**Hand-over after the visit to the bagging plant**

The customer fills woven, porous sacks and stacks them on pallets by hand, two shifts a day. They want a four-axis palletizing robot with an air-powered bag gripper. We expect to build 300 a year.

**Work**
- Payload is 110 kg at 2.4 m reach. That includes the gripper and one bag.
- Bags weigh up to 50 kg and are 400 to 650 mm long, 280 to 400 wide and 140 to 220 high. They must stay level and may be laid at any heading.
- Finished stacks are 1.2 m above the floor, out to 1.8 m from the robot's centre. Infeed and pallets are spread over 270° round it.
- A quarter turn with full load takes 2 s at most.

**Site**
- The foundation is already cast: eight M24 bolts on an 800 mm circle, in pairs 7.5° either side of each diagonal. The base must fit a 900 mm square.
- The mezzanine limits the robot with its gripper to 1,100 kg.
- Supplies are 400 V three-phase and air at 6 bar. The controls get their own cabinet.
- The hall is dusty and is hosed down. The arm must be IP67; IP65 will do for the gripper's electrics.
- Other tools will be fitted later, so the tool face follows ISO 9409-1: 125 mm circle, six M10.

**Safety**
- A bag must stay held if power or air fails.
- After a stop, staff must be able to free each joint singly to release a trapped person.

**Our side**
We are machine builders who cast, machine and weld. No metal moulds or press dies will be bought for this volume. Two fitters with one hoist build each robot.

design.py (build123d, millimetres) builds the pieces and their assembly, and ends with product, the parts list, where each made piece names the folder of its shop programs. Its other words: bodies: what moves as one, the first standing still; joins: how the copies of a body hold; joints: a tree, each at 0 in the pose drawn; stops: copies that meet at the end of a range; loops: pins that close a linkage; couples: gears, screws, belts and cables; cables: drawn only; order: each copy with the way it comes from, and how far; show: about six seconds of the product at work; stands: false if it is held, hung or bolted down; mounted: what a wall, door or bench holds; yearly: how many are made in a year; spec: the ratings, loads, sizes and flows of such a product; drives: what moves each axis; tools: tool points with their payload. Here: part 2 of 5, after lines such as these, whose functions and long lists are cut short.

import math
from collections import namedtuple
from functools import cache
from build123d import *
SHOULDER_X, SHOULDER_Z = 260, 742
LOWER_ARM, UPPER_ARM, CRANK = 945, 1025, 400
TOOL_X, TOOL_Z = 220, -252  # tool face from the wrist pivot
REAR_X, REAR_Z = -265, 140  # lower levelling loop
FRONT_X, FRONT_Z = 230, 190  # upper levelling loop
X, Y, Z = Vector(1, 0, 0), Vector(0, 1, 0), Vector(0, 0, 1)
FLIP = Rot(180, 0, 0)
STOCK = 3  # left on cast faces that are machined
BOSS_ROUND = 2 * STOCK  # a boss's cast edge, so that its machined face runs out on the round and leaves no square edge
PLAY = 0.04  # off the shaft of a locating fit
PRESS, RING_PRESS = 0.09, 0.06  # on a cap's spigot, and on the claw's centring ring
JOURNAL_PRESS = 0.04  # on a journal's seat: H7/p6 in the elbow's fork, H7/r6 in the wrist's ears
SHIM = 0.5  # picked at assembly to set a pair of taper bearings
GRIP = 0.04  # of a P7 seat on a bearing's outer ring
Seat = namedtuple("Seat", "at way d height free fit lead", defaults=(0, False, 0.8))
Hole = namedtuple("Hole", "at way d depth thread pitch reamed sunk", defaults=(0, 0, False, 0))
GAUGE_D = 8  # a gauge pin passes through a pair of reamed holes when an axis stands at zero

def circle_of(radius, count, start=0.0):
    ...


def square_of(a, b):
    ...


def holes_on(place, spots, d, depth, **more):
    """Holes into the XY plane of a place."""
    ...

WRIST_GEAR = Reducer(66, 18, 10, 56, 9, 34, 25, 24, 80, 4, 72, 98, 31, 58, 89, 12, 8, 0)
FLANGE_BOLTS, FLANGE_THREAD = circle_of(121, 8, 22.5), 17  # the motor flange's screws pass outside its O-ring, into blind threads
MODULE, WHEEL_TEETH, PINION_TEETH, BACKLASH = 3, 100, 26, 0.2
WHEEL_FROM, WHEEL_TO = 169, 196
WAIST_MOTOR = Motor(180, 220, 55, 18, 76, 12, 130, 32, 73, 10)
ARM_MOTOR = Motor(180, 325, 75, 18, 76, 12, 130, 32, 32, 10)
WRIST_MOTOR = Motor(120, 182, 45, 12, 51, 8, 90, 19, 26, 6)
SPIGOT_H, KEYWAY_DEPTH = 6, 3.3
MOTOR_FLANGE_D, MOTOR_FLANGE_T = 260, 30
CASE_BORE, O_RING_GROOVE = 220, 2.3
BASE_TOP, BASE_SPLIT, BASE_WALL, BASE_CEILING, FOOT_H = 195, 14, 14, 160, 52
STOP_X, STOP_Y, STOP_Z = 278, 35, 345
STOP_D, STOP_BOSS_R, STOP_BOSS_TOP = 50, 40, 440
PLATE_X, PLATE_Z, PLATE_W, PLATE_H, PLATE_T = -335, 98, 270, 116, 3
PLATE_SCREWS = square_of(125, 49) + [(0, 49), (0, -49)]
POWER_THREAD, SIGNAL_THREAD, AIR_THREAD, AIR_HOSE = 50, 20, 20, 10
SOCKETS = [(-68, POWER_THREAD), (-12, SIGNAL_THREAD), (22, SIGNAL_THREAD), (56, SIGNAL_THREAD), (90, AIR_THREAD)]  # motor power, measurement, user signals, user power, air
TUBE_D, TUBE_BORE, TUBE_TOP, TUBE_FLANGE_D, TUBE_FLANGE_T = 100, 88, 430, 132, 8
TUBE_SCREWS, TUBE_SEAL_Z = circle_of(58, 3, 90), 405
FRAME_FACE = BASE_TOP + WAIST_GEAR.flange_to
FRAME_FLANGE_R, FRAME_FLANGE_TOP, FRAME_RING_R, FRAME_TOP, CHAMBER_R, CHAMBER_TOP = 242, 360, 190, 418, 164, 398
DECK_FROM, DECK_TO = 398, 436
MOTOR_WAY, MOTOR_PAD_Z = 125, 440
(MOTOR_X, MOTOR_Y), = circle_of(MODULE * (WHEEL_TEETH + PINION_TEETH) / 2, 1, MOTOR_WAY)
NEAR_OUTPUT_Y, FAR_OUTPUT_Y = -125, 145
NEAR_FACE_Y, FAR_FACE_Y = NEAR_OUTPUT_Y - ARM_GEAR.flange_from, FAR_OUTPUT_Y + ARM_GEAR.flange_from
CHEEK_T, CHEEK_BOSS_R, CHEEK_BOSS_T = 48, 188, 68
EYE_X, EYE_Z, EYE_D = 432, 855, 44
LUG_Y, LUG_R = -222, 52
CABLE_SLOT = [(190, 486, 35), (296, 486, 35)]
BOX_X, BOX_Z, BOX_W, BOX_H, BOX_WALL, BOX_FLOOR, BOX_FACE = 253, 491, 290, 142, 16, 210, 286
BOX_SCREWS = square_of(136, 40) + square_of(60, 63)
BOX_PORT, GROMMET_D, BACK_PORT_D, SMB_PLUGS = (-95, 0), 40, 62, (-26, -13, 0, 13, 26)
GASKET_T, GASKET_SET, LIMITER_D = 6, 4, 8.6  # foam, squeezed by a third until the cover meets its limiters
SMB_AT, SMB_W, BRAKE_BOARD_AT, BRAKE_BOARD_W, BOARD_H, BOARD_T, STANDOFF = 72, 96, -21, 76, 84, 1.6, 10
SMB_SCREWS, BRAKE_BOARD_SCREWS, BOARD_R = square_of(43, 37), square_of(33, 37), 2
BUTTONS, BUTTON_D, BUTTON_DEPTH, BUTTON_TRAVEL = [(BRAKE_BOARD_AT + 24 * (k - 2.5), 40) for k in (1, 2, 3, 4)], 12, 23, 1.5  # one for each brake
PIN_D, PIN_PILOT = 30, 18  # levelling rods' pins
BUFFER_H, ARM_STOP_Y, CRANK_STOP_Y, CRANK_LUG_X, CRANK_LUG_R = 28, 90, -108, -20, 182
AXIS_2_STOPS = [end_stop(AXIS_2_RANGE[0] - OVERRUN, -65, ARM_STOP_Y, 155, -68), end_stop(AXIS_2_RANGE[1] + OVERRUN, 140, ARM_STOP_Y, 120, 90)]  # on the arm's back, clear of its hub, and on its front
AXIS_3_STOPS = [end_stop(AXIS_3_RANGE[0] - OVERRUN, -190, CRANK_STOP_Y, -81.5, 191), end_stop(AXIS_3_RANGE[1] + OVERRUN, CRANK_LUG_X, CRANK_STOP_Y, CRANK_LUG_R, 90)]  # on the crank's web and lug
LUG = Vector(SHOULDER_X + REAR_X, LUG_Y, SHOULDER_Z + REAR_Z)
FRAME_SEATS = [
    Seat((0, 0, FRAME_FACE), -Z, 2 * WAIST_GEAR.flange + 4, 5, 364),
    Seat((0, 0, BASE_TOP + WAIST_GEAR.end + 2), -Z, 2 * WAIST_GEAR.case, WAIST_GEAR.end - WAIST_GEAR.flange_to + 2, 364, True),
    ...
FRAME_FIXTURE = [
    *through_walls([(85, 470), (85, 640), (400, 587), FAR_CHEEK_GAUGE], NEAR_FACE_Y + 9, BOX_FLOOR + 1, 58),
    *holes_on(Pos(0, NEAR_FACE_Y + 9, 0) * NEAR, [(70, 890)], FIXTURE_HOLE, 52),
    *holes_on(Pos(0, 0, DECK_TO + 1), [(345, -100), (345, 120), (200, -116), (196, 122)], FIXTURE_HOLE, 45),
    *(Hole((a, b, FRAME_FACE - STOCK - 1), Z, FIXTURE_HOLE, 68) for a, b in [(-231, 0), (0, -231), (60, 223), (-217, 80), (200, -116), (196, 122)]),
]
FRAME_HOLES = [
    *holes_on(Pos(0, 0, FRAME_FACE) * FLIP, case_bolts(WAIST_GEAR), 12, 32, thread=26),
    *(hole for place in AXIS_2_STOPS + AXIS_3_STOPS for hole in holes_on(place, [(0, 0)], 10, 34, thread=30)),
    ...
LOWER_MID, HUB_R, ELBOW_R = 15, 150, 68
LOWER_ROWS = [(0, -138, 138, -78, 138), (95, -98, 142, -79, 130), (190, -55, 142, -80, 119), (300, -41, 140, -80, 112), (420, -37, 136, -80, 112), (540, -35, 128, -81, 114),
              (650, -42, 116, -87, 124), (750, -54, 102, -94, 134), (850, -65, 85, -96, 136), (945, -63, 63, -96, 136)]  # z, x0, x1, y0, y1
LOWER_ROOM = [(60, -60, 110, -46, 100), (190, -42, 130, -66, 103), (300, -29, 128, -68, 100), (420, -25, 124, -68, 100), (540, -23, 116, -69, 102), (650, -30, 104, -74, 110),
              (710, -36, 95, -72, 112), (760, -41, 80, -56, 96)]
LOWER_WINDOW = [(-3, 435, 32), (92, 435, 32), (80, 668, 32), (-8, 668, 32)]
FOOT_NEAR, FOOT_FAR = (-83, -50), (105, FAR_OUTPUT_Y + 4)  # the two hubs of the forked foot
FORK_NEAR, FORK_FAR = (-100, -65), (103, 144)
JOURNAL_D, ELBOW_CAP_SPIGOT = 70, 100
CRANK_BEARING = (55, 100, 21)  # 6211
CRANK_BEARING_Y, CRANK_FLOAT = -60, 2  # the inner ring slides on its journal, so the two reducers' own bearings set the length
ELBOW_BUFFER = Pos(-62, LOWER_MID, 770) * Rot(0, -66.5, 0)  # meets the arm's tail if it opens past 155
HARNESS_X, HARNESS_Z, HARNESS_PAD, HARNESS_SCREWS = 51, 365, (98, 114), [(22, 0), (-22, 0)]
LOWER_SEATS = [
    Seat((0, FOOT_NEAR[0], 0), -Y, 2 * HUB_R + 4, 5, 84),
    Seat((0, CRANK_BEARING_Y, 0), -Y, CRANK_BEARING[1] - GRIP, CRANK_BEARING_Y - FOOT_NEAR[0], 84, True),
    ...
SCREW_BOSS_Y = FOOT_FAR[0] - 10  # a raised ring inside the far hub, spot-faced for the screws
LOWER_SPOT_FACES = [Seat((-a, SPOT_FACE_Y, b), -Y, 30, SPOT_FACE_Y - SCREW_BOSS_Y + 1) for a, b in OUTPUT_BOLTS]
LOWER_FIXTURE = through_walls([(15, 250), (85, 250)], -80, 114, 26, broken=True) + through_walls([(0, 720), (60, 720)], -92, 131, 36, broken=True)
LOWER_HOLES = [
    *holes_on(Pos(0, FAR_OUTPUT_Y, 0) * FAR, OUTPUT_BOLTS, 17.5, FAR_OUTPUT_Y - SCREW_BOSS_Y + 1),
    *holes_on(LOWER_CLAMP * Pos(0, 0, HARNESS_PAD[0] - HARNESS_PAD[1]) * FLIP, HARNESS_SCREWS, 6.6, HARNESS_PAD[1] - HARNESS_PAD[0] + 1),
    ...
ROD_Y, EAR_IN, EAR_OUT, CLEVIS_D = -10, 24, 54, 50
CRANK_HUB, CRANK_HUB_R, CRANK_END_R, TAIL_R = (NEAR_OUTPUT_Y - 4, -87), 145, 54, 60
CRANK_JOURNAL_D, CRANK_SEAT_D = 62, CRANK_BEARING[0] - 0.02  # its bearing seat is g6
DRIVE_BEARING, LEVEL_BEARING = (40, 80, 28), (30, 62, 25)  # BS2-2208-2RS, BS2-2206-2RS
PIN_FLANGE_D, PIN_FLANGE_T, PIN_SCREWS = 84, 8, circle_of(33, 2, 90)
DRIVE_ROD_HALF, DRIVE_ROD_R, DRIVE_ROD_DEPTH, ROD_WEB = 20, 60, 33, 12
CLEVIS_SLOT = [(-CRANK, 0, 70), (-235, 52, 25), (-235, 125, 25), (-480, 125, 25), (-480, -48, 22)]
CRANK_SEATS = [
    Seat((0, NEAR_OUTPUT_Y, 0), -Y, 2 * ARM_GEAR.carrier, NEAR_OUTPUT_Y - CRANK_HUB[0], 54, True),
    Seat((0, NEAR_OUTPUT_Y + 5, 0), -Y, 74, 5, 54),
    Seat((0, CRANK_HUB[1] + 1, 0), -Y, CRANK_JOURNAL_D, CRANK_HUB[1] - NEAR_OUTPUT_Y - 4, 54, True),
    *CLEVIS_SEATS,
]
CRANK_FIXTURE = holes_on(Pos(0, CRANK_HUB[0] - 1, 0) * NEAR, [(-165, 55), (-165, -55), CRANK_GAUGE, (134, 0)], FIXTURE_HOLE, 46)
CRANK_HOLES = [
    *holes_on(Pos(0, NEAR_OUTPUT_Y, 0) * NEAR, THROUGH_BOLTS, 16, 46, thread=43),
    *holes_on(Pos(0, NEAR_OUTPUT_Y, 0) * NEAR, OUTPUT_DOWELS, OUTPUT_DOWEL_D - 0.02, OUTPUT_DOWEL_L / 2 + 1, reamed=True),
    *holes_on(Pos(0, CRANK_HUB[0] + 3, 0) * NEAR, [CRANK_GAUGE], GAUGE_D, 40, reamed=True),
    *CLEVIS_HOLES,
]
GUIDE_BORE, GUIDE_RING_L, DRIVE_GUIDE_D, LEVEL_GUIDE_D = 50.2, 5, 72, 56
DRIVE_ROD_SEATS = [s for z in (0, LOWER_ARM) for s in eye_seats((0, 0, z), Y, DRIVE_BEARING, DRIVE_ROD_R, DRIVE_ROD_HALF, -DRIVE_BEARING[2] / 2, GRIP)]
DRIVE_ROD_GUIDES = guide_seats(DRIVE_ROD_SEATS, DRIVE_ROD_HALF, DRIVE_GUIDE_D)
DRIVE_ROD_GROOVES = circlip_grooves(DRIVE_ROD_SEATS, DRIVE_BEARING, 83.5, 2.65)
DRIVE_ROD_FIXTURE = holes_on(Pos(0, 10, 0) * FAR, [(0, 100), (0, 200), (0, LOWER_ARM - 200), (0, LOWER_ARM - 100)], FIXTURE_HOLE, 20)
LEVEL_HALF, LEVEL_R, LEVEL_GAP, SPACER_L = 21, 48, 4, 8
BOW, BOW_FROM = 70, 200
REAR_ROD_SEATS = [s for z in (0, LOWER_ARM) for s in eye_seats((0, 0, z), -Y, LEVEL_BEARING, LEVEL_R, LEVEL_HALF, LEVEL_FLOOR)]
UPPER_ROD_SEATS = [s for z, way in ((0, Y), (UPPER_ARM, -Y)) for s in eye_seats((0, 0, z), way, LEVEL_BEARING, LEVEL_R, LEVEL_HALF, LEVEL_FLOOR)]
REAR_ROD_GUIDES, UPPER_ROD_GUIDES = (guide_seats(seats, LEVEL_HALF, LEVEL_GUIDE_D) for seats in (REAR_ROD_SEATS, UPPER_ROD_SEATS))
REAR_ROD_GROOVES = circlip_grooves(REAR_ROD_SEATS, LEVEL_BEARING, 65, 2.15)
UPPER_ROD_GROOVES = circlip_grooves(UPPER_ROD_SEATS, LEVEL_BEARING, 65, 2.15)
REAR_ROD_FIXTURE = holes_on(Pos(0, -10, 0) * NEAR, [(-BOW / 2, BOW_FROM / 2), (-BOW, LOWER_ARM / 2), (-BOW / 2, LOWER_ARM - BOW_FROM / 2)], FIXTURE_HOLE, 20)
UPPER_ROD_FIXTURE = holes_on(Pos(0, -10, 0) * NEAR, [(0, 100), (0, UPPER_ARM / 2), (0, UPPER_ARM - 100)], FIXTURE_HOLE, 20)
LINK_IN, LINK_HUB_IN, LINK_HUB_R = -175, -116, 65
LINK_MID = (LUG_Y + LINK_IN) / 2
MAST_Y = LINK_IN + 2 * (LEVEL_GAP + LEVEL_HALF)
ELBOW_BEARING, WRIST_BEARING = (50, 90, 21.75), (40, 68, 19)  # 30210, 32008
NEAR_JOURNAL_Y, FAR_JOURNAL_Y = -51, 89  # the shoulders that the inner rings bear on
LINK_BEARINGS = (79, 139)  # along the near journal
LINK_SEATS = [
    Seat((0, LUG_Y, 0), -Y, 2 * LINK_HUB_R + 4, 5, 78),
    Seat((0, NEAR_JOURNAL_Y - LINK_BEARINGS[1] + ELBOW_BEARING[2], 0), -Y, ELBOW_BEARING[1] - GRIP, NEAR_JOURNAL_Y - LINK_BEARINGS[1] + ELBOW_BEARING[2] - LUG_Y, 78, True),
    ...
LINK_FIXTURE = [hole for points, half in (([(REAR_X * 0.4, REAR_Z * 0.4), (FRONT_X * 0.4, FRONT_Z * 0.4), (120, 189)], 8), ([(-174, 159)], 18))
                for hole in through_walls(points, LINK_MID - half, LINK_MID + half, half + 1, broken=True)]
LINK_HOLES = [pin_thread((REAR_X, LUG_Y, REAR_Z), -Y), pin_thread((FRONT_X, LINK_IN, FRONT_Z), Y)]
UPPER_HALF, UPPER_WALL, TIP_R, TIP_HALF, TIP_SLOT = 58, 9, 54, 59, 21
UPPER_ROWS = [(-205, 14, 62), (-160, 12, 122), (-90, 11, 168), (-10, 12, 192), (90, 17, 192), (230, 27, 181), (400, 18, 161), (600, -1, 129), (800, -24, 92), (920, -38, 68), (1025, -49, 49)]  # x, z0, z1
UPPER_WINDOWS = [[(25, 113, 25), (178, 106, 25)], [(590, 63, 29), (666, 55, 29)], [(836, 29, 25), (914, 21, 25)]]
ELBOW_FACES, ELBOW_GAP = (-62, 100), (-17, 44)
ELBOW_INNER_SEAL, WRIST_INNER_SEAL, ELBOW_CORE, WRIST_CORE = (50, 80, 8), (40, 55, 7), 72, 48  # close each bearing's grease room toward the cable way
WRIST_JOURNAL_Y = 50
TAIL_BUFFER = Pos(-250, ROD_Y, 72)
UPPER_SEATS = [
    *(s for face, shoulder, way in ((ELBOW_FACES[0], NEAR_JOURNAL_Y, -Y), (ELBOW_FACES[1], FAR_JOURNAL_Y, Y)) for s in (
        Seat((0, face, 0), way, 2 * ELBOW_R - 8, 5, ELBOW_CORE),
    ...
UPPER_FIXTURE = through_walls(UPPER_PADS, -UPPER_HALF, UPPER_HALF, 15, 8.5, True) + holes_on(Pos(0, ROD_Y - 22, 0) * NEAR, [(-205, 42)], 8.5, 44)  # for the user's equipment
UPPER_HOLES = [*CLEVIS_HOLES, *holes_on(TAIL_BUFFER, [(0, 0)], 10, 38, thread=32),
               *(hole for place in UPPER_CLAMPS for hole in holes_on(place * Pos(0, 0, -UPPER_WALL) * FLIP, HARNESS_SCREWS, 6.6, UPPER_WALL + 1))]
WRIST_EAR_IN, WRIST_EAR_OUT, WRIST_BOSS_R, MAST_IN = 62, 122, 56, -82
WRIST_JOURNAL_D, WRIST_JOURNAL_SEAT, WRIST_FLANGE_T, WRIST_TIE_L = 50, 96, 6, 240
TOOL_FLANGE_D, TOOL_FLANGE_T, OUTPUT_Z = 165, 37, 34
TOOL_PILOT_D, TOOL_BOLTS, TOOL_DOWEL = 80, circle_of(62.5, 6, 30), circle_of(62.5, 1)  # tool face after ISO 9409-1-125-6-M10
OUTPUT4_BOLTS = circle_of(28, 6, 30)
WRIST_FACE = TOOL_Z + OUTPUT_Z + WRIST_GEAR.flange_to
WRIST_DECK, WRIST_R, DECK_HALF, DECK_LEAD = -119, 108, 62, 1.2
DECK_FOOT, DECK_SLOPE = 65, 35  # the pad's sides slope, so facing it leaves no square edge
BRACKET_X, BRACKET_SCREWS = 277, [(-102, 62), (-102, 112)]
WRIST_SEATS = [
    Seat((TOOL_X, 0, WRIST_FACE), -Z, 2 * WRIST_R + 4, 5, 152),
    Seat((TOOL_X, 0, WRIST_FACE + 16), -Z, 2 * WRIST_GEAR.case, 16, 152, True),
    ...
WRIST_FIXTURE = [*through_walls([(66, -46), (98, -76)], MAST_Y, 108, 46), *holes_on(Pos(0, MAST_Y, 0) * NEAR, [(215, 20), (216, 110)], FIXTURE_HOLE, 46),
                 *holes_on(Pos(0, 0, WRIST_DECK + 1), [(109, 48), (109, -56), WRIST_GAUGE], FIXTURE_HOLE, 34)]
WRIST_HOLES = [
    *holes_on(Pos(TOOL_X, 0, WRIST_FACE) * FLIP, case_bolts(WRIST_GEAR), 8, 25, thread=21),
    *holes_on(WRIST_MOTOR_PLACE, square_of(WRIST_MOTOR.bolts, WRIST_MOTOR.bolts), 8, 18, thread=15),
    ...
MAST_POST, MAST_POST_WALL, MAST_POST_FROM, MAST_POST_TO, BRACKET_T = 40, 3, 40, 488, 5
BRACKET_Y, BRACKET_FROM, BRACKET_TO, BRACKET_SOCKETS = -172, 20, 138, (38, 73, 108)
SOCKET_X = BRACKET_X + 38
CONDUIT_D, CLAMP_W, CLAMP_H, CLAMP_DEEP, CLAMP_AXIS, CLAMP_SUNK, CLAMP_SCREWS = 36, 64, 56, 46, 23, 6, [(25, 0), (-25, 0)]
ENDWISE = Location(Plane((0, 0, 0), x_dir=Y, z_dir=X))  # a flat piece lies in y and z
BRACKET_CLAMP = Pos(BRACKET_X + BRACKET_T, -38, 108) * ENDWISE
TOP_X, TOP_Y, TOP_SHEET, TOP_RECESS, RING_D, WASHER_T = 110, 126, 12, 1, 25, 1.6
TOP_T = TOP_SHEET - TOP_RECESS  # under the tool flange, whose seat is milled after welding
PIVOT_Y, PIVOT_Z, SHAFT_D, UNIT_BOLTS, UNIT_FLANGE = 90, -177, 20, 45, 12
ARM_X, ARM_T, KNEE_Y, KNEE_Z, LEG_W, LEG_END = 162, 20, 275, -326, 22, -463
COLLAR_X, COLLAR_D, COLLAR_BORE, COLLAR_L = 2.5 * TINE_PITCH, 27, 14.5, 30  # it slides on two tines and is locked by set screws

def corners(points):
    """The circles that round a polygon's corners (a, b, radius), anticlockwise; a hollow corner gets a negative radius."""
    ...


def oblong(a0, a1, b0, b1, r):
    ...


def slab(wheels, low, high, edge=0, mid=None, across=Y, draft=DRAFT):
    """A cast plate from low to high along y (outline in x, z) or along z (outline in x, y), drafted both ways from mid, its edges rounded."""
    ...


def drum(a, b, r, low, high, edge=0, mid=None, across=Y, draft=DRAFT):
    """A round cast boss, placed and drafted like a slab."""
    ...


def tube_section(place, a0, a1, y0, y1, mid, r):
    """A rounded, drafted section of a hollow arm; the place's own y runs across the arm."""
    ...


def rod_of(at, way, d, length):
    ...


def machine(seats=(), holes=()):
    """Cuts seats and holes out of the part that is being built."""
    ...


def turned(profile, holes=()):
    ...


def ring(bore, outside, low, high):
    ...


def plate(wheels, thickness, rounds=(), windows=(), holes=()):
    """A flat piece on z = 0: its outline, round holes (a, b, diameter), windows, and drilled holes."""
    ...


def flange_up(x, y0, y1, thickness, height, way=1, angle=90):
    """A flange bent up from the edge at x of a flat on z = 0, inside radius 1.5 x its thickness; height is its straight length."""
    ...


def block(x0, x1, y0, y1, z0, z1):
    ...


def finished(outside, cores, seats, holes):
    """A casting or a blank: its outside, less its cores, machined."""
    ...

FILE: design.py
@cache
def frame_outside():
    hub = (SHOULDER_X, SHOULDER_Z)
    near, far = (NEAR_FACE_Y + 10, NEAR_FACE_Y + 10 + CHEEK_T), (BOX_FLOOR - CHEEK_T, BOX_FLOOR)
    with BuildPart() as frame:
        add(drum(0, 0, FRAME_FLANGE_R, FRAME_FACE - STOCK, FRAME_FLANGE_TOP, 4, FRAME_FACE - STOCK, Z))
        add(drum(0, 0, FRAME_RING_R, FRAME_FLANGE_TOP - 10, FRAME_TOP, 8, FRAME_FLANGE_TOP - 10, Z))
        add(slab(oblong(MOTOR_X - 96, MOTOR_X + 96, MOTOR_Y - 96, MOTOR_Y + 96, 24), 342, MOTOR_PAD_Z + STOCK, 5, 380, Z))
        add(slab(oblong(66, 392, near[0] - 4, far[1] + 4, 22), DECK_FROM, DECK_TO, 9, None, Z))
        add(slab(corners([(200, STOP_Z - STOCK, 8), (356, STOP_Z - STOCK, 16), (386, 425, 8), (200, 425, 8)]), STOP_Y - 46, STOP_Y + 46, 6))
        for way in (1, -1):
            add(slab(corners([(180, 364, 8), (348, 364, 8), (360, DECK_FROM - 1, 8), (180, DECK_FROM - 1, 8)]), *sorted((STOP_Y + way * 14, STOP_Y + way * 60)), 4) - drum(0, 0, FRAME_FLANGE_R - 1, 300, 420, 0, 300, Z, 0), mode=Mode.SUBTRACT)
        add(drum(STOP_X, STOP_Y, STOP_BOSS_R, STOP_Z + 4, STOP_BOSS_TOP + STOCK, 0, None, Z, 0))
        add(slab([(52, 424, 16), (368, 424, 16), (*hub, 180), (LUG.X, LUG.Z, 62), (-420, 545, -455)], *near, 10))
        add(slab([(72, 424, 16), (368, 424, 16), (*hub, 182), (125, 740, 64)], *far, 10))
        for low, high in ((NEAR_FACE_Y - STOCK, NEAR_FACE_Y + CHEEK_BOSS_T), (FAR_FACE_Y - CHEEK_BOSS_T, FAR_FACE_Y + STOCK)):
            add(drum(*hub, CHEEK_BOSS_R, low, high, 5))
        for low, high in ((near[0] + 3, near[0] + 29), (far[0] - 6, far[0] + 20)):  # lifting eyes
            add(slab([(EYE_X, EYE_Z, 42), (300, 880, 36), (372, 570, 38)], low, high, 8))
        for place, half, deep, end in zip(AXIS_2_STOPS, (34, 28), (38, 56), (far[1] - 12, far[0] + 12)):  # brackets of the end stops
            add(place * slab(oblong(-half, half, -deep, 0, 8), -26, end - ARM_STOP_Y, 3, draft=0))
        add(slab([(80, 800, 40), (130, 770, 56)], far[0] + 2, far[1] - 6, 8))
        for place in AXIS_3_STOPS:
            add(place * slab(oblong(-25, 25, -40, 0, 6), near[1] - 24 - CRANK_STOP_Y, 21, 3, draft=0))
        add(slab(oblong(250, 345, 900, 936, 5), near[0] + 8, near[1] - 6, 2))  # seat of the zero plate
        add(drum(LUG.X, LUG.Z, LUG_R, LUG_Y - STOCK, near[0] + 20, 4, near[0] + 20))
        add(slab(oblong(BOX_X - BOX_W / 2, BOX_X + BOX_W / 2, BOX_Z - BOX_H / 2, BOX_Z + BOX_H / 2, 14), far[0] + 14, BOX_FACE, 2, far[0] + 14, draft=0.5))
    return frame.part


@cache
def frame_cores():
    box_x, box_z = BOX_W / 2 - BOX_WALL, BOX_H / 2 - BOX_WALL
    return [
        rod_of((0, 0, 280), Z, 364, 60), drum(0, 0, CHAMBER_R, 320, CHAMBER_TOP, 6, 320, Z, 0), rod_of((0, 0, 380), Z, 106, 60),
        drum(MOTOR_X, MOTOR_Y, 48, 358, 470, 3, 470, Z, 0), drum(MOTOR_X, MOTOR_Y, 20, 348, 370, 3, 370, Z, 0),
        rod_of((SHOULDER_X, -240, SHOULDER_Z), Y, 276, 500), rod_of((STOP_X, STOP_Y, STOP_Z - 20), Z, 42, 140),
        rod_of((EYE_X, -240, EYE_Z), Y, EYE_D, 500), drum(LUG.X, LUG.Z, 40, LUG_Y + 52, -120, 10, -120, draft=3),  # the lug is cored from behind
        slab(CABLE_SLOT, -215, -120, draft=0),
        slab(oblong(BOX_X - box_x, BOX_X + box_x, BOX_Z - box_z, BOX_Z + box_z, 8), BOX_FLOOR, BOX_FACE + 20, 0, BOX_FLOOR, draft=0),
        rod_of((BOX_X - BOX_PORT[0], 140, BOX_Z), Y, BACK_PORT_D, 80),
    ]


def make_frame():
    return finished(frame_outside(), frame_cores(), FRAME_SEATS, FRAME_FIXTURE + FRAME_HOLES)


def lower_loft(rows, r):
    return Solid.make_loft([tube_section(Pos(0, 0, z), x0, x1, y0, y1, LOWER_MID, r) for z, x0, x1, y0, y1 in rows])


@cache
def lower_arm_outside():
    with BuildPart() as arm:
        add(lower_loft(LOWER_ROWS, 24))
        add(drum(0, 0, HUB_R, FOOT_NEAR[0] - STOCK, FOOT_FAR[1], 9, LOWER_MID))
        add(drum(0, LOWER_ARM, ELBOW_R + 2, FORK_NEAR[0] - STOCK, FORK_FAR[1], 6, LOWER_MID))
        add(slab(oblong(-72, -32, 302, 382, 10), -44, 50, 7, LOWER_MID, draft=0.6))  # buffer seat
        add(slab(corners([(-28, 455, 6), (-28, 545, 6), (-60, 522, 9), (-60, 478, 9)]), -12, 42, 4, LOWER_MID))  # cable tie boss
        add(slab(oblong(HARNESS_X - 12, HARNESS_X + 12, HARNESS_Z - 34, HARNESS_Z + 34, 11), 104, HARNESS_PAD[1], 1, 104))  # under the harness clamp's screws
        add(Pos(0, -LOWER_MID, 0) * ELBOW_BUFFER * slab(oblong(-21, 21, -22, 0, 4), LOWER_MID - 24, LOWER_MID + 24, 3, draft=0.6))  # buffer seat
    return arm.part


@cache
def lower_arm_cores():
    boss = drum(0, 0, 124, SCREW_BOSS_Y, FOOT_FAR[1], 0, SCREW_BOSS_Y, draft=0) - drum(0, 0, 84, 0, FOOT_FAR[1], 0, 0, draft=0)
    root = slab(corners([(40, 774, 3), (120, 717, 3), (120, 774, 3)]), FORK_NEAR[0], FORK_FAR[1], 0, LOWER_MID)  # the wall under the fork's root
    return [
        lower_loft(LOWER_ROOM, 14) - slab(oblong(HARNESS_X - 26, HARNESS_X + 26, HARNESS_Z - 40, HARNESS_Z + 40, 6), HARNESS_PAD[0], 110, 0, 110) - boss - root,
        slab(corners([(-205, -200, 60), (205, -200, 60), (205, 92, 60), (-205, 92, 60)]), FOOT_NEAR[1], FOOT_FAR[0], 42, LOWER_MID) - boss,
        drum(0, 0, 122, FOOT_NEAR[1] + 6, FOOT_FAR[0], 1, FOOT_FAR[0], draft=0) - boss,  # room for the ring of screws
        slab(corners([(-150, 804, 56), (20, 804, 200), (180, 690, 56), (180, 1090, 56), (-150, 1090, 56)]), FORK_NEAR[1], FORK_FAR[0], 30, LOWER_MID),  # the fork's root slopes clear of the upper arm while the arm buffer is squeezed
        slab(oblong(-22, 52, 725, 850, 22), -34, 62, 16, LOWER_MID),  # cable way to the elbow
        slab(corners([(-14, 462, 3), (-14, 538, 3), (-48, 514, 5), (-48, 486, 5)]), 0, 2 * LOWER_MID, 3, LOWER_MID),  # the cable tie boss is cored from inside
        slab(corners(LOWER_WINDOW), -125, 155, 0, LOWER_MID, draft=1),
        drum(0, 0, 42, -120, 185, 0, LOWER_MID, draft=0.6),
        drum(0, LOWER_ARM, 31, -135, 175, 0, LOWER_MID, draft=0.6),
    ]


def make_lower_arm():
    return finished(lower_arm_outside(), lower_arm_cores(), LOWER_SEATS + LOWER_SPOT_FACES, LOWER_FIXTURE + LOWER_HOLES)


@cache
def crank_outside():
    with BuildPart() as crank:
        add(drum(0, 0, CRANK_HUB_R, *CRANK_HUB, 5))
        add(slab([(0, 0, 116), (-290, -4, 58)], CRANK_HUB[0] + 3, CRANK_HUB[1] - 2, 8))
        add(slab(corners([(CRANK_LUG_X, 120, 5), (CRANK_LUG_X, CRANK_LUG_R + 24, 4), (-46, CRANK_LUG_R + 24, 8), (-90, 100, 5)]), CRANK_HUB[0] + 3, CRANK_HUB[1] - 2, 3, draft=0))  # meets the buffer past 120 degrees
        add(slab(corners([(-232, -120, 12), (-332, -120, 24), (-366, -60, 12), (-366, -44, 8), (-276, -44, 12)]), -54, 44, 6, None, Z))
        add(slab([(-CRANK, 0, CRANK_END_R), (-318, -6, 54)], ROD_Y - EAR_OUT, ROD_Y + EAR_OUT + STOCK, 7))
    return crank.part


@cache
def crank_cores():
    return [slab(CLEVIS_SLOT, ROD_Y - EAR_IN, ROD_Y + EAR_IN, 5), slab(oblong(-320, -282, -30, 20, 14), -150, -52, 8, -150), rod_of((0, -150, 0), Y, 54, 80), rod_of((-CRANK, -80, 0), Y, 42, 150)]


def make_crank():
    return finished(crank_outside(), crank_cores(), CRANK_SEATS, CRANK_FIXTURE + CRANK_HOLES)


def ribbed_rod(shank, pocket, half, seats, eye_r, eye_half):
    """A rod of H section between two eyes; each eye has stock on the side that it is bored from."""
    with BuildPart() as rod:
        add(slab(shank, -half, half, 4, draft=3))
        for way in (1, -1):
            add(slab(pocket, *sorted((way * ROD_WEB / 2, way * (half + 2))), 3, way * (half + 2), draft=6), mode=Mode.SUBTRACT)
        for seat in seats[::2]:
            add(drum(0, seat.at.Z, eye_r, -eye_half - STOCK * (seat.way.Y < 0), eye_half + STOCK * (seat.way.Y > 0), BOSS_ROUND, 0))
    return rod.part


def waisted(length, eye, depth, flare):
    """A straight shank that flares into its eyes."""
    side = [(eye, 0, 6), (depth, flare, 200), (depth, length - flare, 200), (eye, length, 6)]
    return corners(side + [(-a, b, r) for a, b, r in side[::-1]])


def bowed(half, start, r):
    """The rear rod's shank, which bows back to clear the axis 3 motor."""
    slope = BOW / BOW_FROM
    side = lambda a, bend: [(a - start * slope, start, r), (a - BOW, BOW_FROM + a / 6, bend), (a - BOW, LOWER_ARM - BOW_FROM - a / 6, bend), (a - start * slope, LOWER_ARM - start, r)]
    return corners(side(half, 280) + side(-half, 320)[::-1])


def eye_cores(guides):
    return [core for seat in guides for core in (drum(0, seat.at.Z, seat.free / 2, -45, 45, 0, 0, draft=1), Solid.make_cone(seat.d / 2 + 1.5, seat.d / 2 + 1, 6, Plane(seat.at + seat.way * 0.6, z_dir=-seat.way)))]


@cache
def drive_rod_outside():
    pocket = oblong(10 - DRIVE_ROD_DEPTH, DRIVE_ROD_DEPTH - 10, 74, LOWER_ARM - 74, 14)
    return ribbed_rod(waisted(LOWER_ARM, DRIVE_ROD_R - 4, DRIVE_ROD_DEPTH, 85), pocket, DRIVE_ROD_HALF - 1, DRIVE_ROD_SEATS, DRIVE_ROD_R, DRIVE_ROD_HALF)


@cache
def rear_rod_outside():
    return ribbed_rod(bowed(25, 0, 8), bowed(16, 62, 9), LEVEL_HALF - 2, REAR_ROD_SEATS, LEVEL_R, LEVEL_HALF)


@cache
def upper_rod_outside():
    return ribbed_rod(waisted(UPPER_ARM, LEVEL_R - 8, 23, 110), oblong(-15, 15, 66, UPPER_ARM - 66, 10), LEVEL_HALF - 3, UPPER_ROD_SEATS, LEVEL_R, LEVEL_HALF)


def make_drive_rod():
    return finished(drive_rod_outside(), eye_cores(DRIVE_ROD_GUIDES), DRIVE_ROD_SEATS + DRIVE_ROD_GUIDES + DRIVE_ROD_GROOVES, DRIVE_ROD_FIXTURE)


def make_rear_rod():
    return finished(rear_rod_outside(), eye_cores(REAR_ROD_GUIDES), REAR_ROD_SEATS + REAR_ROD_GUIDES + REAR_ROD_GROOVES, REAR_ROD_FIXTURE)


def make_upper_rod():
    return finished(upper_rod_outside(), eye_cores(UPPER_ROD_GUIDES), UPPER_ROD_SEATS + UPPER_ROD_GUIDES + UPPER_ROD_GROOVES, UPPER_ROD_FIXTURE)


@cache
def elbow_link_outside():
    with BuildPart() as link:
        bars = ([(0, 0, 24), (REAR_X, REAR_Z, 21)], [(0, 0, 19), (FRONT_X, FRONT_Z, 17)], [(REAR_X, REAR_Z + 10, 18), (FRONT_X, FRONT_Z + 10, 18)])
        for wheels, half in zip(bars, (19, 17, 18)):
            add(slab(wheels, LINK_MID - half, LINK_MID + half, 4, draft=3))
        for ((a, b, r), (c, d, s)), half in zip(bars, (19, 17, 18)):  # each bar is of H section
            hollow = [(a + (c - a) * f, b + (d - b) * f, r + (s - r) * f - 8) for f in ((0.3, 0.7) if a == 0 else (0.22, 0.8))]
            for way in (1, -1):
                add(slab(hollow, *sorted((LINK_MID + way * 8, LINK_MID + way * (half + 2))), 3, LINK_MID + way * (half + 2), draft=6), mode=Mode.SUBTRACT)
        for web in ([(-255, 146, 4), (-178, 100, 4), (-196, 130, 22), (-172, 156, 4)], [(222, 192, 4), (140, 186, 4), (172, 168, 22), (152, 134, 4)]):
            add(slab(corners(web), LINK_MID - 7, LINK_MID + 7, 2, draft=3))
        add(drum(0, 0, LINK_HUB_R, LUG_Y - STOCK, LINK_HUB_IN + STOCK, 5, LINK_MID))
        add(drum(REAR_X, REAR_Z, LEVEL_R, LUG_Y - STOCK, LINK_IN, 5, LINK_MID))
        add(drum(FRONT_X, FRONT_Z, LEVEL_R, LUG_Y, LINK_IN + STOCK, 5, LINK_MID))
        add(drum(FRONT_X, FRONT_Z, 30, LUG_Y - 4, LUG_Y + 3, 2, LUG_Y - 4, draft=20), mode=Mode.SUBTRACT)
    return link.part


def elbow_link_cores():
    return [drum(0, 0, 39, -255, -85, 0, LINK_MID, draft=0.6)]


def make_elbow_link():
    return finished(elbow_link_outside(), elbow_link_cores(), LINK_SEATS, LINK_FIXTURE + LINK_HOLES)


def upper_loft(rows, wall, r):
    half = UPPER_HALF - wall
    return Solid.make_loft([tube_section(Plane((x, 0, 0), x_dir=Z, z_dir=-X), z0 + wall, z1 - wall, -half, half, 0, r) for x, z0, z1 in rows])


@cache
def upper_arm_outside():
    with BuildPart() as arm:
        add(upper_loft(UPPER_ROWS, 0, 20))
        add(drum(UPPER_ARM, 0, TIP_R, -TIP_HALF - STOCK, TIP_HALF + STOCK, 5))
        hub = [(0, 0, ELBOW_R), (116, -44, -50), (236, 44, 13), (-226, 42, 18), (-126, -56, -60)]
        add(slab(hub, ELBOW_FACES[0] + 1, UPPER_HALF + 3, 6, 0))
        add(slab([(0, 0, ELBOW_R - 2), (120, 42, 20), (-110, 40, 20)], -20, ELBOW_FACES[1] - 2, 8, 0))
        add(drum(0, 0, ELBOW_R - 8, ELBOW_FACES[0] - STOCK, ELBOW_FACES[1] + STOCK, 2, 0))
        add(slab([(-CRANK, 0, TAIL_R), (-292, -40, -46), (-170, 36, 30)], ROD_Y - EAR_OUT, ROD_Y + EAR_OUT + STOCK, 8, 0))
        for way in (1, -1):  # the tail is of H section
            add(slab([(-256, 42, 11), (-168, 42, 14)], *sorted((ROD_Y + way * 18, way * 75)), 4, way * 75, draft=3), mode=Mode.SUBTRACT)
        add(slab(oblong(-282, -218, 40, TAIL_BUFFER.position.Z, 8), ROD_Y - 32, ROD_Y + 32, 4, 0, draft=0.6))
    return arm.part


@cache
def upper_arm_cores():
    boss = drum(0, 0, ELBOW_R - 8, -UPPER_HALF, ELBOW_GAP[0], 3, -UPPER_HALF)  # stands into the hollow, and closes the near bearing's and its seal's seats all round
    return [
        upper_loft([(-140, 12, 134), *UPPER_ROWS[2:-1], (968, -43, 59)], UPPER_WALL, 12) - boss,
        slab(oblong(-100, 110, -115, 66, 30), *ELBOW_GAP, 8, 0),  # cable way between the bearing bosses
        slab([(a, -b, r) for a, b, r in CLEVIS_SLOT[::-1]], ROD_Y - EAR_IN, ROD_Y + EAR_IN, 5, 0),
        *(slab(window, -95, 95, 0, 0, draft=1) for window in UPPER_WINDOWS),
        slab(corners([(-205, 150, 30), (-135, 85, 30), (-52, 160, 30), (-125, 232, 30)]), -32, 32, 26, 0),  # hand hole in the crown
        slab(corners([(770, 62, 20), (905, 38, 20), (915, 100, 20), (780, 124, 20)]), -22, 22, 18, 0),  # window in the top, behind the tip
        slab(oblong(945, 1120, -100, 100, 30), -TIP_SLOT, TIP_SLOT, 16, 0),  # cable way through the tip
        drum(0, 0, ELBOW_CORE / 2, -95, 135, 0, 0, draft=0.6), drum(UPPER_ARM, 0, WRIST_CORE / 2, -95, 95, 0, 0, draft=0.6), drum(-CRANK, 0, 21, -95, 80, 0, 0, draft=0.6),
    ]

def make_upper_arm():
    return finished(upper_arm_outside(), upper_arm_cores(), UPPER_SEATS, UPPER_FIXTURE + UPPER_HOLES)


@cache
def wrist_housing_outside():
    mast = [(0, 0, 52), (128, -128, 18), (234, -128, 18), (FRONT_X - 2, FRONT_Z, 44), (92, 76, -62)]
    panel = corners([(34, -42, 14), (128, -108, 14), (226, -108, 14), (232, 128, 14), (200, 128, 14), (150, -14, 70), (62, -12, 14)])
    with BuildPart() as wrist:
        add(slab(mast, MAST_Y + 5, MAST_IN, 7))
        add(slab(panel, MAST_Y, MAST_Y + 17, 6, MAST_Y, draft=12), mode=Mode.SUBTRACT)
        add(slab([(0, 0, 52), (128, -128, 18), (215, -128, 18), (150, -50, -50)], WRIST_EAR_IN + 6, 106, 7))
        for way in (1, -1):
            add(drum(0, 0, WRIST_BOSS_R, *sorted((way * WRIST_EAR_IN, way * (WRIST_EAR_OUT - 1))), 6))
            add(drum(0, 0, WRIST_BOSS_R - 10, *sorted((way * 100, way * (WRIST_EAR_OUT + STOCK))), BOSS_ROUND))
        add(drum(FRONT_X, FRONT_Z, LEVEL_R, MAST_Y - STOCK, MAST_IN + 2, 5))
        add(slab(oblong(240, BRACKET_X, 42, 134, 6), MAST_Y + 6, MAST_IN - 2, 2, draft=0))  # seat of the hose bracket
        add(slab(corners([(98, -116, 12), (246, -116, 12), (246, 100, 12), (98, 100, 12)]), -149, WRIST_DECK - 2, 5, None, Z))
        add(slab(oblong(TOOL_X + 95, TOOL_X + 131, -14, 14, 8), -141, -125, 3, None, Z))  # lug for the zero gauge of axis 4
        add(drum(TOOL_X, 0, WRIST_R, WRIST_FACE - STOCK, WRIST_DECK - 1.5, 5, -140, Z))
        add(slab(oblong(TOOL_X - DECK_FOOT, TOOL_X + DECK_FOOT, -DECK_FOOT, DECK_FOOT, 18), WRIST_DECK - 5, WRIST_DECK + STOCK, 0, WRIST_DECK - 5, Z, DECK_SLOPE))  # the motor's pad
    return wrist.part


@cache
def wrist_housing_cores():
    return [rod_of((TOOL_X, 0, -180), Z, 152, 34), rod_of((TOOL_X, 0, -160), Z, 124, 21), rod_of((TOOL_X, 0, -150), Z, 70, 45), rod_of((0, -140, 0), Y, 42, 280)]


def make_wrist_housing():
    faced = block(TOOL_X - DECK_HALF - 1, TOOL_X + DECK_HALF + 1, -DECK_HALF - 1, DECK_HALF + 1, WRIST_DECK, WRIST_DECK + STOCK + 1)
    lead_in = Seat((TOOL_X, 0, WRIST_DECK - 2), Z, WRIST_MOTOR.spigot, 2, fit=True, lead=DECK_LEAD)  # for the motor's O-ring
    return finished(wrist_housing_outside(), wrist_housing_cores() + [faced], WRIST_SEATS + [lead_in], WRIST_FIXTURE + WRIST_HOLES)


# ================================================================ turned pieces: half sections (r, z, chamfer), from the bore's lower end round the outside
def fit(d):
    return (d - PLAY) / 2


def press_fit(d):
    return (d + JOURNAL_PRESS) / 2


CABLE_TUBE = [(TUBE_BORE / 2, -TUBE_FLANGE_T, 2), (TUBE_FLANGE_D / 2, -TUBE_FLANGE_T, 1), (TUBE_FLANGE_D / 2, 0), (TUBE_D / 2 - 0.08, 0), (TUBE_D / 2 - 0.08, TUBE_TOP - BASE_CEILING, 2), (TUBE_BORE / 2, TUBE_TOP - BASE_CEILING, 2)]
CABLE_TUBE_HOLES = holes_on(Pos(0, 0, -TUBE_FLANGE_T) * FLIP, TUBE_SCREWS, 6.6, TUBE_FLANGE_T)
# The stop pin is of mild steel and has no neck: on an overrun its plain shank bends before the base's lug or the frame's nose gives, and is then replaced
STOP_SHANK = STOP_BOSS_TOP - STOP_Z - 0.5
STOP_PIN = [(0, -122), (20, -122, 2), (20, -56), (STOP_D / 2, -51), (STOP_D / 2, -10), (28, -4), (28, 0, 0.5), (fit(STOP_D), 0), (fit(STOP_D), STOP_SHANK, 1.5), (0, STOP_SHANK)]
STOP_PIN_HOLES = [Hole((0, 0, STOP_SHANK), -Z, 16, 34, thread=27)]
PINION_FROM, PINION_FACE, PINION_L = BASE_TOP + WHEEL_FROM, 30, 48
PINION_R = MODULE * (PINION_TEETH + 2) / 2
PINION_BLANK = [(WAIST_MOTOR.shaft / 2, 0, 1), (PINION_R, 0), (PINION_R, PINION_FACE), (27, PINION_FACE), (27, PINION_L, 1), (WAIST_MOTOR.shaft / 2, PINION_L, 1)]
MOTOR_FLANGE = [(35, -4, 1), (fit(CASE_BORE), -4, 1), (fit(CASE_BORE), 0), (MOTOR_FLANGE_D / 2, 0, 1), (MOTOR_FLANGE_D / 2, MOTOR_FLANGE_T, 2),
                (ARM_MOTOR.spigot / 2, MOTOR_FLANGE_T, 1), (ARM_MOTOR.spigot / 2, MOTOR_FLANGE_T - SPIGOT_H - 1), (35, MOTOR_FLANGE_T - SPIGOT_H - 1, 1)]
FLANGE_TOP, OIL_PLUGS = Pos(0, 0, MOTOR_FLANGE_T), circle_of(101, 2, 90)
MOTOR_FLANGE_HOLES = [
    *holes_on(FLANGE_TOP, FLANGE_BOLTS, 11, MOTOR_FLANGE_T + 5),
    *holes_on(FLANGE_TOP, square_of(ARM_MOTOR.bolts, ARM_MOTOR.bolts), 12, 23.5, thread=20),
    *holes_on(FLANGE_TOP, OIL_PLUGS, 12, MOTOR_FLANGE_T + 5, thread=16, pitch=1.5),
]
CRANK_JOURNAL_L = CRANK_BEARING_Y - NEAR_OUTPUT_Y
CRANK_JOURNAL_SHOULDER = CRANK_JOURNAL_L - CRANK_BEARING[2] - CRANK_FLOAT
CRANK_JOURNAL = [(0, 0), (36, 0, 1), (36, 5), (fit(CRANK_JOURNAL_D), 5), (fit(CRANK_JOURNAL_D), CRANK_JOURNAL_SHOULDER, 1), (CRANK_SEAT_D / 2, CRANK_JOURNAL_SHOULDER),
                 (CRANK_SEAT_D / 2, CRANK_JOURNAL_L, 1), (0, CRANK_JOURNAL_L)]
CRANK_JOURNAL_HOLES = [Hole((0, 0, 0), Z, 10, 24, thread=19)]  # for a puller
HALF_BEARING, PIN_END, SLEEVE_SUNK = DRIVE_BEARING[2] / 2, -34, 12
CLEVIS_PIN = [(0, PIN_END), (DRIVE_BEARING[0] / 2, PIN_END, 1), (DRIVE_BEARING[0] / 2, HALF_BEARING), (fit(CLEVIS_D), HALF_BEARING, 1), (fit(CLEVIS_D), EAR_OUT),
              (PIN_FLANGE_D / 2, EAR_OUT), (PIN_FLANGE_D / 2, EAR_OUT + PIN_FLANGE_T, 1), (0, EAR_OUT + PIN_FLANGE_T)]
CLEVIS_PIN_HOLES = [*holes_on(Pos(0, 0, EAR_OUT + PIN_FLANGE_T), PIN_SCREWS, 6.6, PIN_FLANGE_T), Hole((0, 0, PIN_END), Z, 12, 34, thread=28)]
CLEVIS_SLEEVE = [(10, -EAR_OUT, 0.5), (fit(CLEVIS_D), -EAR_OUT, 1), (fit(CLEVIS_D), -HALF_BEARING, 1), (DRIVE_BEARING[0] / 2 + 0.05, -HALF_BEARING, 0.5),
                 (DRIVE_BEARING[0] / 2 + 0.05, PIN_END - 2), (6.75, PIN_END - 2), (6.75, SLEEVE_SUNK - EAR_OUT), (10, SLEEVE_SUNK - EAR_OUT)]
ROD_PIN_SEAT, ROD_PIN_SUNK = SPACER_L + LEVEL_BEARING[2], 8
ROD_PIN = [(6.75, 2 - PIN_PILOT), (PIN_D / 2 - 0.005, 2 - PIN_PILOT, 1), (PIN_D / 2 - 0.005, ROD_PIN_SEAT), (19, ROD_PIN_SEAT), (19, ROD_PIN_SEAT + 5, 0.5), (10, ROD_PIN_SEAT + 5, 0.5), (10, ROD_PIN_SEAT - ROD_PIN_SUNK), (6.75, ROD_PIN_SEAT - ROD_PIN_SUNK)]
ROD_SPACER_D = 50  # its foot spreads the screw's pull on the aluminium
ROD_SPACER = [(PIN_D / 2 + 0.03, 0, 0.3), (fit(ROD_SPACER_D), 0, 0.5), (fit(ROD_SPACER_D), SPACER_L - 1, 0.5), (19, SPACER_L - 1), (19, SPACER_L), (PIN_D / 2 + 0.03, SPACER_L, 0.3)]


def guide_ring(d):
    return [(GUIDE_BORE / 2, -GUIDE_RING_L, 0.3), ((d + PRESS) / 2, -GUIDE_RING_L, 0.3), ((d + PRESS) / 2, 0, 0.5), (GUIDE_BORE / 2, 0, 0.3)]


DRIVE_GUIDE, LEVEL_GUIDE = guide_ring(DRIVE_GUIDE_D), guide_ring(LEVEL_GUIDE_D)


def cap(spigot, d, height, depth=7, wall=3, tight=PRESS, skirt=3):
    """A cap whose skirt goes into a bore; z = 0 is the face it stops on."""
    r = (spigot + tight) / 2
    return [(0, height - wall), (r - skirt, height - wall), (r - skirt, -depth), (r, -depth, 0.8), (r, 0), (d / 2, 0), (d / 2, height, 1.5), (0, height)]


PIVOT_CAP = cap(LEVEL_BEARING[1], 76, 3)[:-1] + [(6, 3), (6, 2), (0, 2)]  # with a recess in its middle
ELBOW_CAP = cap(ELBOW_CAP_SPIGOT, 116, 16, 5)
# The link's cap goes on last, over the tie rod's nut: it is pushed in by hand, and an O-ring squeezed by a fifth holds and seals it, so no press works through the bearings
LINK_CAP_D, LINK_CAP_PLAY, CAP_O_RING = 122, 0.1, (86, 2)
LINK_CAP = cap(ELBOW_BEARING[1] - GRIP, LINK_CAP_D, 4, 8, tight=-LINK_CAP_PLAY, skirt=5)
CAP_GROOVE_D, CAP_GROOVE_Z, CAP_GROOVE_W = 86.8, -4, 2.8
TIE_BORE, RING_NUT_AT, THREAD_FROM, THREAD_TO, RING_THREAD, FAR_NUT_AT, LINK_SEAL_D = 18, 49, 44, 63, 65, 30, 60
ELBOW_STUB, WRIST_STUB, ELBOW_SPIGOT, WRIST_SPIGOT, SPACER_SPIGOT_L, WRIST_TIE_BORE = 20, 18, 30, 25, 5, 13.5


def spigot_seat(bore, spigot, stub):
    """A journal's inner end, which centres the spacer."""
    return [(bore / 2, SPACER_SPIGOT_L + 1 - stub), (spigot / 2, SPACER_SPIGOT_L + 1 - stub), (spigot / 2, -stub, 0.5)]


def journal_seat(d, land):
    """The seal's land passes freely through the ear and leads the journal in; the seat behind it is tight there."""
    return [(fit(d), land), (press_fit(d), land)]


def pivot_spacer(bore, spigot, d, length):
    """Stands between two journals with a shim, so the tie rod clamps steel and not the rollers; the inner seals run on it and the harness slides over it."""
    return [(bore / 2, -SPACER_SPIGOT_L), (fit(spigot), -SPACER_SPIGOT_L, 0.5), (fit(spigot), 0), (fit(d), 0, 1.5), (fit(d), length, 1.5), (fit(spigot), length), (fit(spigot), length + SPACER_SPIGOT_L, 0.5), (bore / 2, length + SPACER_SPIGOT_L)]


ELBOW_SPACER = pivot_spacer(TIE_BORE, ELBOW_SPIGOT, ELBOW_BEARING[0], FAR_JOURNAL_Y - NEAR_JOURNAL_Y - 2 * ELBOW_STUB - SHIM)
WRIST_SPACER = pivot_spacer(WRIST_TIE_BORE, WRIST_SPIGOT, WRIST_BEARING[0], 2 * (WRIST_JOURNAL_Y - WRIST_STUB) - SHIM)
SLEEVE = [*spigot_seat(TIE_BORE, ELBOW_SPIGOT, ELBOW_STUB), (ELBOW_BEARING[0] / 2, -ELBOW_STUB, 1), (ELBOW_BEARING[0] / 2, 0), (fit(JOURNAL_D), 0, 2), *journal_seat(JOURNAL_D, FORK_FAR[0] - FAR_JOURNAL_Y),
          (press_fit(JOURNAL_D), THREAD_FROM, 0.5), (RING_THREAD / 2, THREAD_FROM), (RING_THREAD / 2, THREAD_TO, 1.5)]
FAR_JOURNAL = SLEEVE + [(22, THREAD_TO, 1), (22, FAR_NUT_AT), (TIE_BORE / 2, FAR_NUT_AT)]
NEAR_JOURNAL = SLEEVE + [(fit(LINK_SEAL_D), THREAD_TO), (fit(LINK_SEAL_D), LINK_BEARINGS[0], 1.5), (ELBOW_BEARING[0] / 2, LINK_BEARINGS[0]), (ELBOW_BEARING[0] / 2, LINK_BEARINGS[1] - SHIM, 1), (TIE_BORE / 2, LINK_BEARINGS[1] - SHIM)]
END_DISC_T, TIE_FROM, TIE_L = 8, -221, 365
END_DISC = [(8.5, 0), (30, 0, 0.5), (30, END_DISC_T, 1), (8.5, END_DISC_T)]
WRIST_FLANGE_AT = WRIST_JOURNAL_SEAT - WRIST_JOURNAL_Y + SHIM
WRIST_JOURNAL = [*spigot_seat(WRIST_TIE_BORE, WRIST_SPIGOT, WRIST_STUB), (WRIST_BEARING[0] / 2, -WRIST_STUB, 1), (WRIST_BEARING[0] / 2, 0), (fit(WRIST_JOURNAL_D), 0, 1.5), *journal_seat(WRIST_JOURNAL_D, WRIST_EAR_IN - WRIST_JOURNAL_Y),
                 (press_fit(WRIST_JOURNAL_D), WRIST_FLANGE_AT), (29, WRIST_FLANGE_AT), (29, WRIST_FLANGE_AT + WRIST_FLANGE_T, 1), (WRIST_TIE_BORE / 2, WRIST_FLANGE_AT + WRIST_FLANGE_T)]
TOOL_FLANGE_SUNK, DRAIN_WAY, RING_BORE = 19, 20, 18  # axis 4's drain plug is reached through flange and ring
TOOL_FLANGE = [(DRAIN_WAY / 2, TOOL_FLANGE_SUNK), (37.5, TOOL_FLANGE_SUNK), (37.5, 8), (TOOL_PILOT_D / 2, 8), (TOOL_PILOT_D / 2, 0, 1), (TOOL_FLANGE_D / 2, 0, 1), (TOOL_FLANGE_D / 2, TOOL_FLANGE_T, 1), (WRIST_GEAR.carrier + PLAY / 2, TOOL_FLANGE_T, 0.5), (WRIST_GEAR.carrier + PLAY / 2, OUTPUT_Z), (DRAIN_WAY / 2, OUTPUT_Z)]
TOOL_FLANGE_HOLES = [*holes_on(Pos(0, 0, TOOL_FLANGE_SUNK) * FLIP, OUTPUT4_BOLTS, 11, OUTPUT_Z - TOOL_FLANGE_SUNK + 1), *holes_on(FLIP, TOOL_BOLTS, 10, 26, thread=21), *holes_on(FLIP, TOOL_DOWEL, 10, 15, reamed=True),
                     Hole((TOOL_FLANGE_D / 2, 0, 24), -X, GAUGE_D, 10, reamed=True)]  # an angled gauge joins it to the housing's lug
CENTRING_RING = [(RING_BORE / 2, 1 - TOP_T, 0.5), ((RING_D + RING_PRESS) / 2, 1 - TOP_T, 1), ((RING_D + RING_PRESS) / 2, 0), (fit(TOOL_PILOT_D), 0), (fit(TOOL_PILOT_D), 7, 1), (RING_BORE / 2, 7, 0.5)]
SHAFT_HALF = ARM_X + ARM_T - 0.2
CLAW_SHAFT = [(0, -SHAFT_HALF), (SHAFT_D / 2 - 0.01, -SHAFT_HALF, 1), (SHAFT_D / 2 - 0.01, SHAFT_HALF, 1), (0, SHAFT_HALF)]
CLAW_SHAFT_HOLES = [Hole((0, 0, way * SHAFT_HALF), Z * -way, 8, 24, thread=19) for way in (1, -1)]
COLLAR = [(COLLAR_BORE / 2, 0, 0.5), (COLLAR_D / 2, 0, 1), (COLLAR_D / 2, COLLAR_L, 1), (COLLAR_BORE / 2, COLLAR_L, 0.5)]
COLLAR_HOLES = [Hole((0, COLLAR_D / 2, COLLAR_L / 2), -Y, 6, COLLAR_D / 2, thread=10)]
SHAFT_WASHER_T = 5
SHAFT_WASHER = [(4.5, 0), (21, 0, 0.5), (21, SHAFT_WASHER_T, 1.5), (4.5, SHAFT_WASHER_T)]


def gear_outline(teeth, backlash=BACKLASH, start=0.0):
    """Involute teeth at 20 degrees; the first is centred on the start angle."""
    pitch = MODULE * teeth / 2
    base, root, tip = pitch * math.cos(math.radians(20)), pitch - 1.25 * MODULE, pitch + MODULE
    involute = lambda r: math.tan(a := math.acos(min(base / r, 1))) - a
    half = lambda r: (math.pi * MODULE / 2 - backlash) / (2 * pitch) + involute(pitch) - involute(r)
    at = lambda r, a: Vector(r * math.cos(a), r * math.sin(a))
    radii, edges = (root, pitch - 0.4 * MODULE, tip), []
    for k in range(teeth):
        a, b = (math.radians(start + 360 * j / teeth) for j in (k, k + 1))
        edges += [Edge.make_three_point_arc(*(at(r, a - half(r)) for r in radii)), Edge.make_line(at(tip, a - half(tip)), at(tip, a + half(tip))),
                  Edge.make_three_point_arc(*(at(r, a + half(r)) for r in radii[::-1])), Edge.make_line(at(root, a + half(root)), at(root, b - half(root)))]
    return Face(Wire(edges))


def keyway(motor, low, high):
    return block(0, motor.shaft / 2 + KEYWAY_DEPTH, -motor.key / 2, motor.key / 2, low, high)


@cache
def make_waist_pinion():
    with BuildPart() as pinion:
        extrude(gear_outline(PINION_TEETH), PINION_FACE, dir=Z)
        add(rod_of((0, 0, PINION_FACE), Z, 2 * PINION_R, PINION_L))
        add(turned(PINION_BLANK), mode=Mode.INTERSECT)
        add(keyway(WAIST_MOTOR, 0, PINION_L), mode=Mode.SUBTRACT)
    return pinion.part


@cache
def make_cable_tube():
    return turned(CABLE_TUBE, holes=CABLE_TUBE_HOLES)


@cache
def make_stop_pin():
    return turned(STOP_PIN, holes=STOP_PIN_HOLES)


@cache
def make_motor_flange():
    return turned(MOTOR_FLANGE, MOTOR_FLANGE_HOLES)


@cache
def make_crank_journal():
    return turned(CRANK_JOURNAL, CRANK_JOURNAL_HOLES)


@cache
def make_clevis_pin():
    return turned(CLEVIS_PIN, holes=CLEVIS_PIN_HOLES)


@cache
def make_clevis_sleeve():
    return turned(CLEVIS_SLEEVE)


@cache
def make_rod_pin():
    return turned(ROD_PIN)


@cache
def make_rod_spacer():
    return turned(ROD_SPACER)


@cache
def make_drive_guide_ring():
    return turned(DRIVE_GUIDE)


@cache
def make_rod_guide_ring():
    return turned(LEVEL_GUIDE)


@cache
def make_elbow_spacer():
    return turned(ELBOW_SPACER)


@cache
def make_wrist_spacer():
    return turned(WRIST_SPACER)


@cache
def make_pivot_cap():
    return turned(PIVOT_CAP)


@cache
def make_link_cap():
    groove = ring(CAP_GROOVE_D, LINK_CAP_D, CAP_GROOVE_Z - CAP_GROOVE_W / 2, CAP_GROOVE_Z + CAP_GROOVE_W / 2)
    return finished(turned(LINK_CAP), [groove], [], [])


@cache
def make_elbow_cap():
    return turned(ELBOW_CAP)


@cache
def make_far_journal():
    return turned(FAR_JOURNAL)


@cache
def make_near_journal():
    return turned(NEAR_JOURNAL)


@cache
def make_end_disc():
    return turned(END_DISC)


@cache
def make_wrist_journal():
    return turned(WRIST_JOURNAL)


@cache
def make_tool_flange():
    return turned(TOOL_FLANGE, TOOL_FLANGE_HOLES)


@cache
def make_centring_ring():
    return turned(CENTRING_RING)


@cache
def make_claw_shaft():
    return turned(CLAW_SHAFT, holes=CLAW_SHAFT_HOLES)


@cache
def make_centring_collar():
    return turned(COLLAR, COLLAR_HOLES)


@cache
def make_shaft_washer():
    return turned(SHAFT_WASHER)


# ================================================================ plates, bent sheet, tubes and tines
def clear(spots, d):
    return [(a, b, d) for a, b in spots]


@cache
def make_connector_plate():
    return plate(oblong(-PLATE_W / 2, PLATE_W / 2, -PLATE_H / 2, PLATE_H / 2, 6), PLATE_T, clear(PLATE_SCREWS, 6.6) + [(a, 0, d + 0.5) for a, d in SOCKETS])


@cache
def make_board_cover():
    return plate(oblong(1 - BOX_W / 2, BOX_W / 2 - 1, 1 - BOX_H / 2, BOX_H / 2 - 1, 13), PLATE_T, clear(BOX_SCREWS, 6.6) + clear(BUTTONS, BUTTON_D + 0.2) + [(*BOX_PORT, GROMMET_D)])


@cache
def make_cover_gasket():
    inside = oblong(BOX_WALL - BOX_W / 2, BOX_W / 2 - BOX_WALL, BOX_WALL - BOX_H / 2, BOX_H / 2 - BOX_WALL, 8)
    return plate(oblong(1 - BOX_W / 2, BOX_W / 2 - 1, 1 - BOX_H / 2, BOX_H / 2 - 1, 13), GASKET_T, clear(BOX_SCREWS, LIMITER_D), [inside])


@cache
def make_brake_board():
    return plate(oblong(-BRAKE_BOARD_W / 2, BRAKE_BOARD_W / 2, -BOARD_H / 2, BOARD_H / 2, BOARD_R), BOARD_T, clear(BRAKE_BOARD_SCREWS, 3.2))


def flat(points):
    """A polygon (a, b) on z = 0, with the corners that have a third size rounded by it."""
    face = Face(Wire.make_polygon([p[:2] for p in points]))
    for r in {p[2] for p in points if len(p) > 2}:
        face = face.fillet_2d(r, [v for v in face.vertices() if any(p[2:] == (r,) and (Vector(v) - Vector(p[:2])).length < 1e-6 for p in points)])
    return face


def sheet(points, thickness, flanges=(), punched=(), holes=()):
    """A piece of sheet: its flat on z = 0, flanges bent up from it, cut holes (place, way, diameter) and drilled ones."""
    with BuildPart() as piece:
        extrude(flat(points), thickness, dir=Z)
        for flange in flanges:
            add(flange)
        for at, way, d in punched:
            add(rod_of(Vector(at) - way * thickness, way, d, 3 * thickness), mode=Mode.SUBTRACT)
        machine(holes=holes)
    return piece.part


def bend_out(thickness):
    return 2.5 * thickness


HOSE_BRACKET_HOLES = holes_on(ENDWISE.inverse() * Pos(-BRACKET_X, 0, 0) * BRACKET_CLAMP, CLAMP_SCREWS, 5, BRACKET_T + 2, thread=BRACKET_T + 2)


@cache
def make_hose_bracket():
    root = BRACKET_Y + bend_out(BRACKET_T)
    return sheet([(root, BRACKET_FROM), (-78, BRACKET_FROM, 5), (-78, 76, 5), (30, 76, 5), (30, BRACKET_TO, 5), (root, BRACKET_TO)], BRACKET_T,
                 [flange_up(root, BRACKET_FROM, BRACKET_TO, BRACKET_T, 58, -1)],
                 [((y, z, 0), Z, 9) for y, z in BRACKET_SCREWS] + [((BRACKET_Y, z, SOCKET_X - BRACKET_X), X, d + 0.5) for z, d in zip(BRACKET_SOCKETS, (AIR_THREAD, SIGNAL_THREAD, SIGNAL_THREAD))], HOSE_BRACKET_HOLES)


def box_tube(side, wall, low, high, holes=()):
    with BuildPart() as tube:
        with BuildSketch(Plane.XY.offset(low)):
            RectangleRounded(side, side, 2 * wall)
            RectangleRounded(side - 2 * wall, side - 2 * wall, wall, mode=Mode.SUBTRACT)
        extrude(amount=high - low)
        machine(holes=holes)
    return tube.part
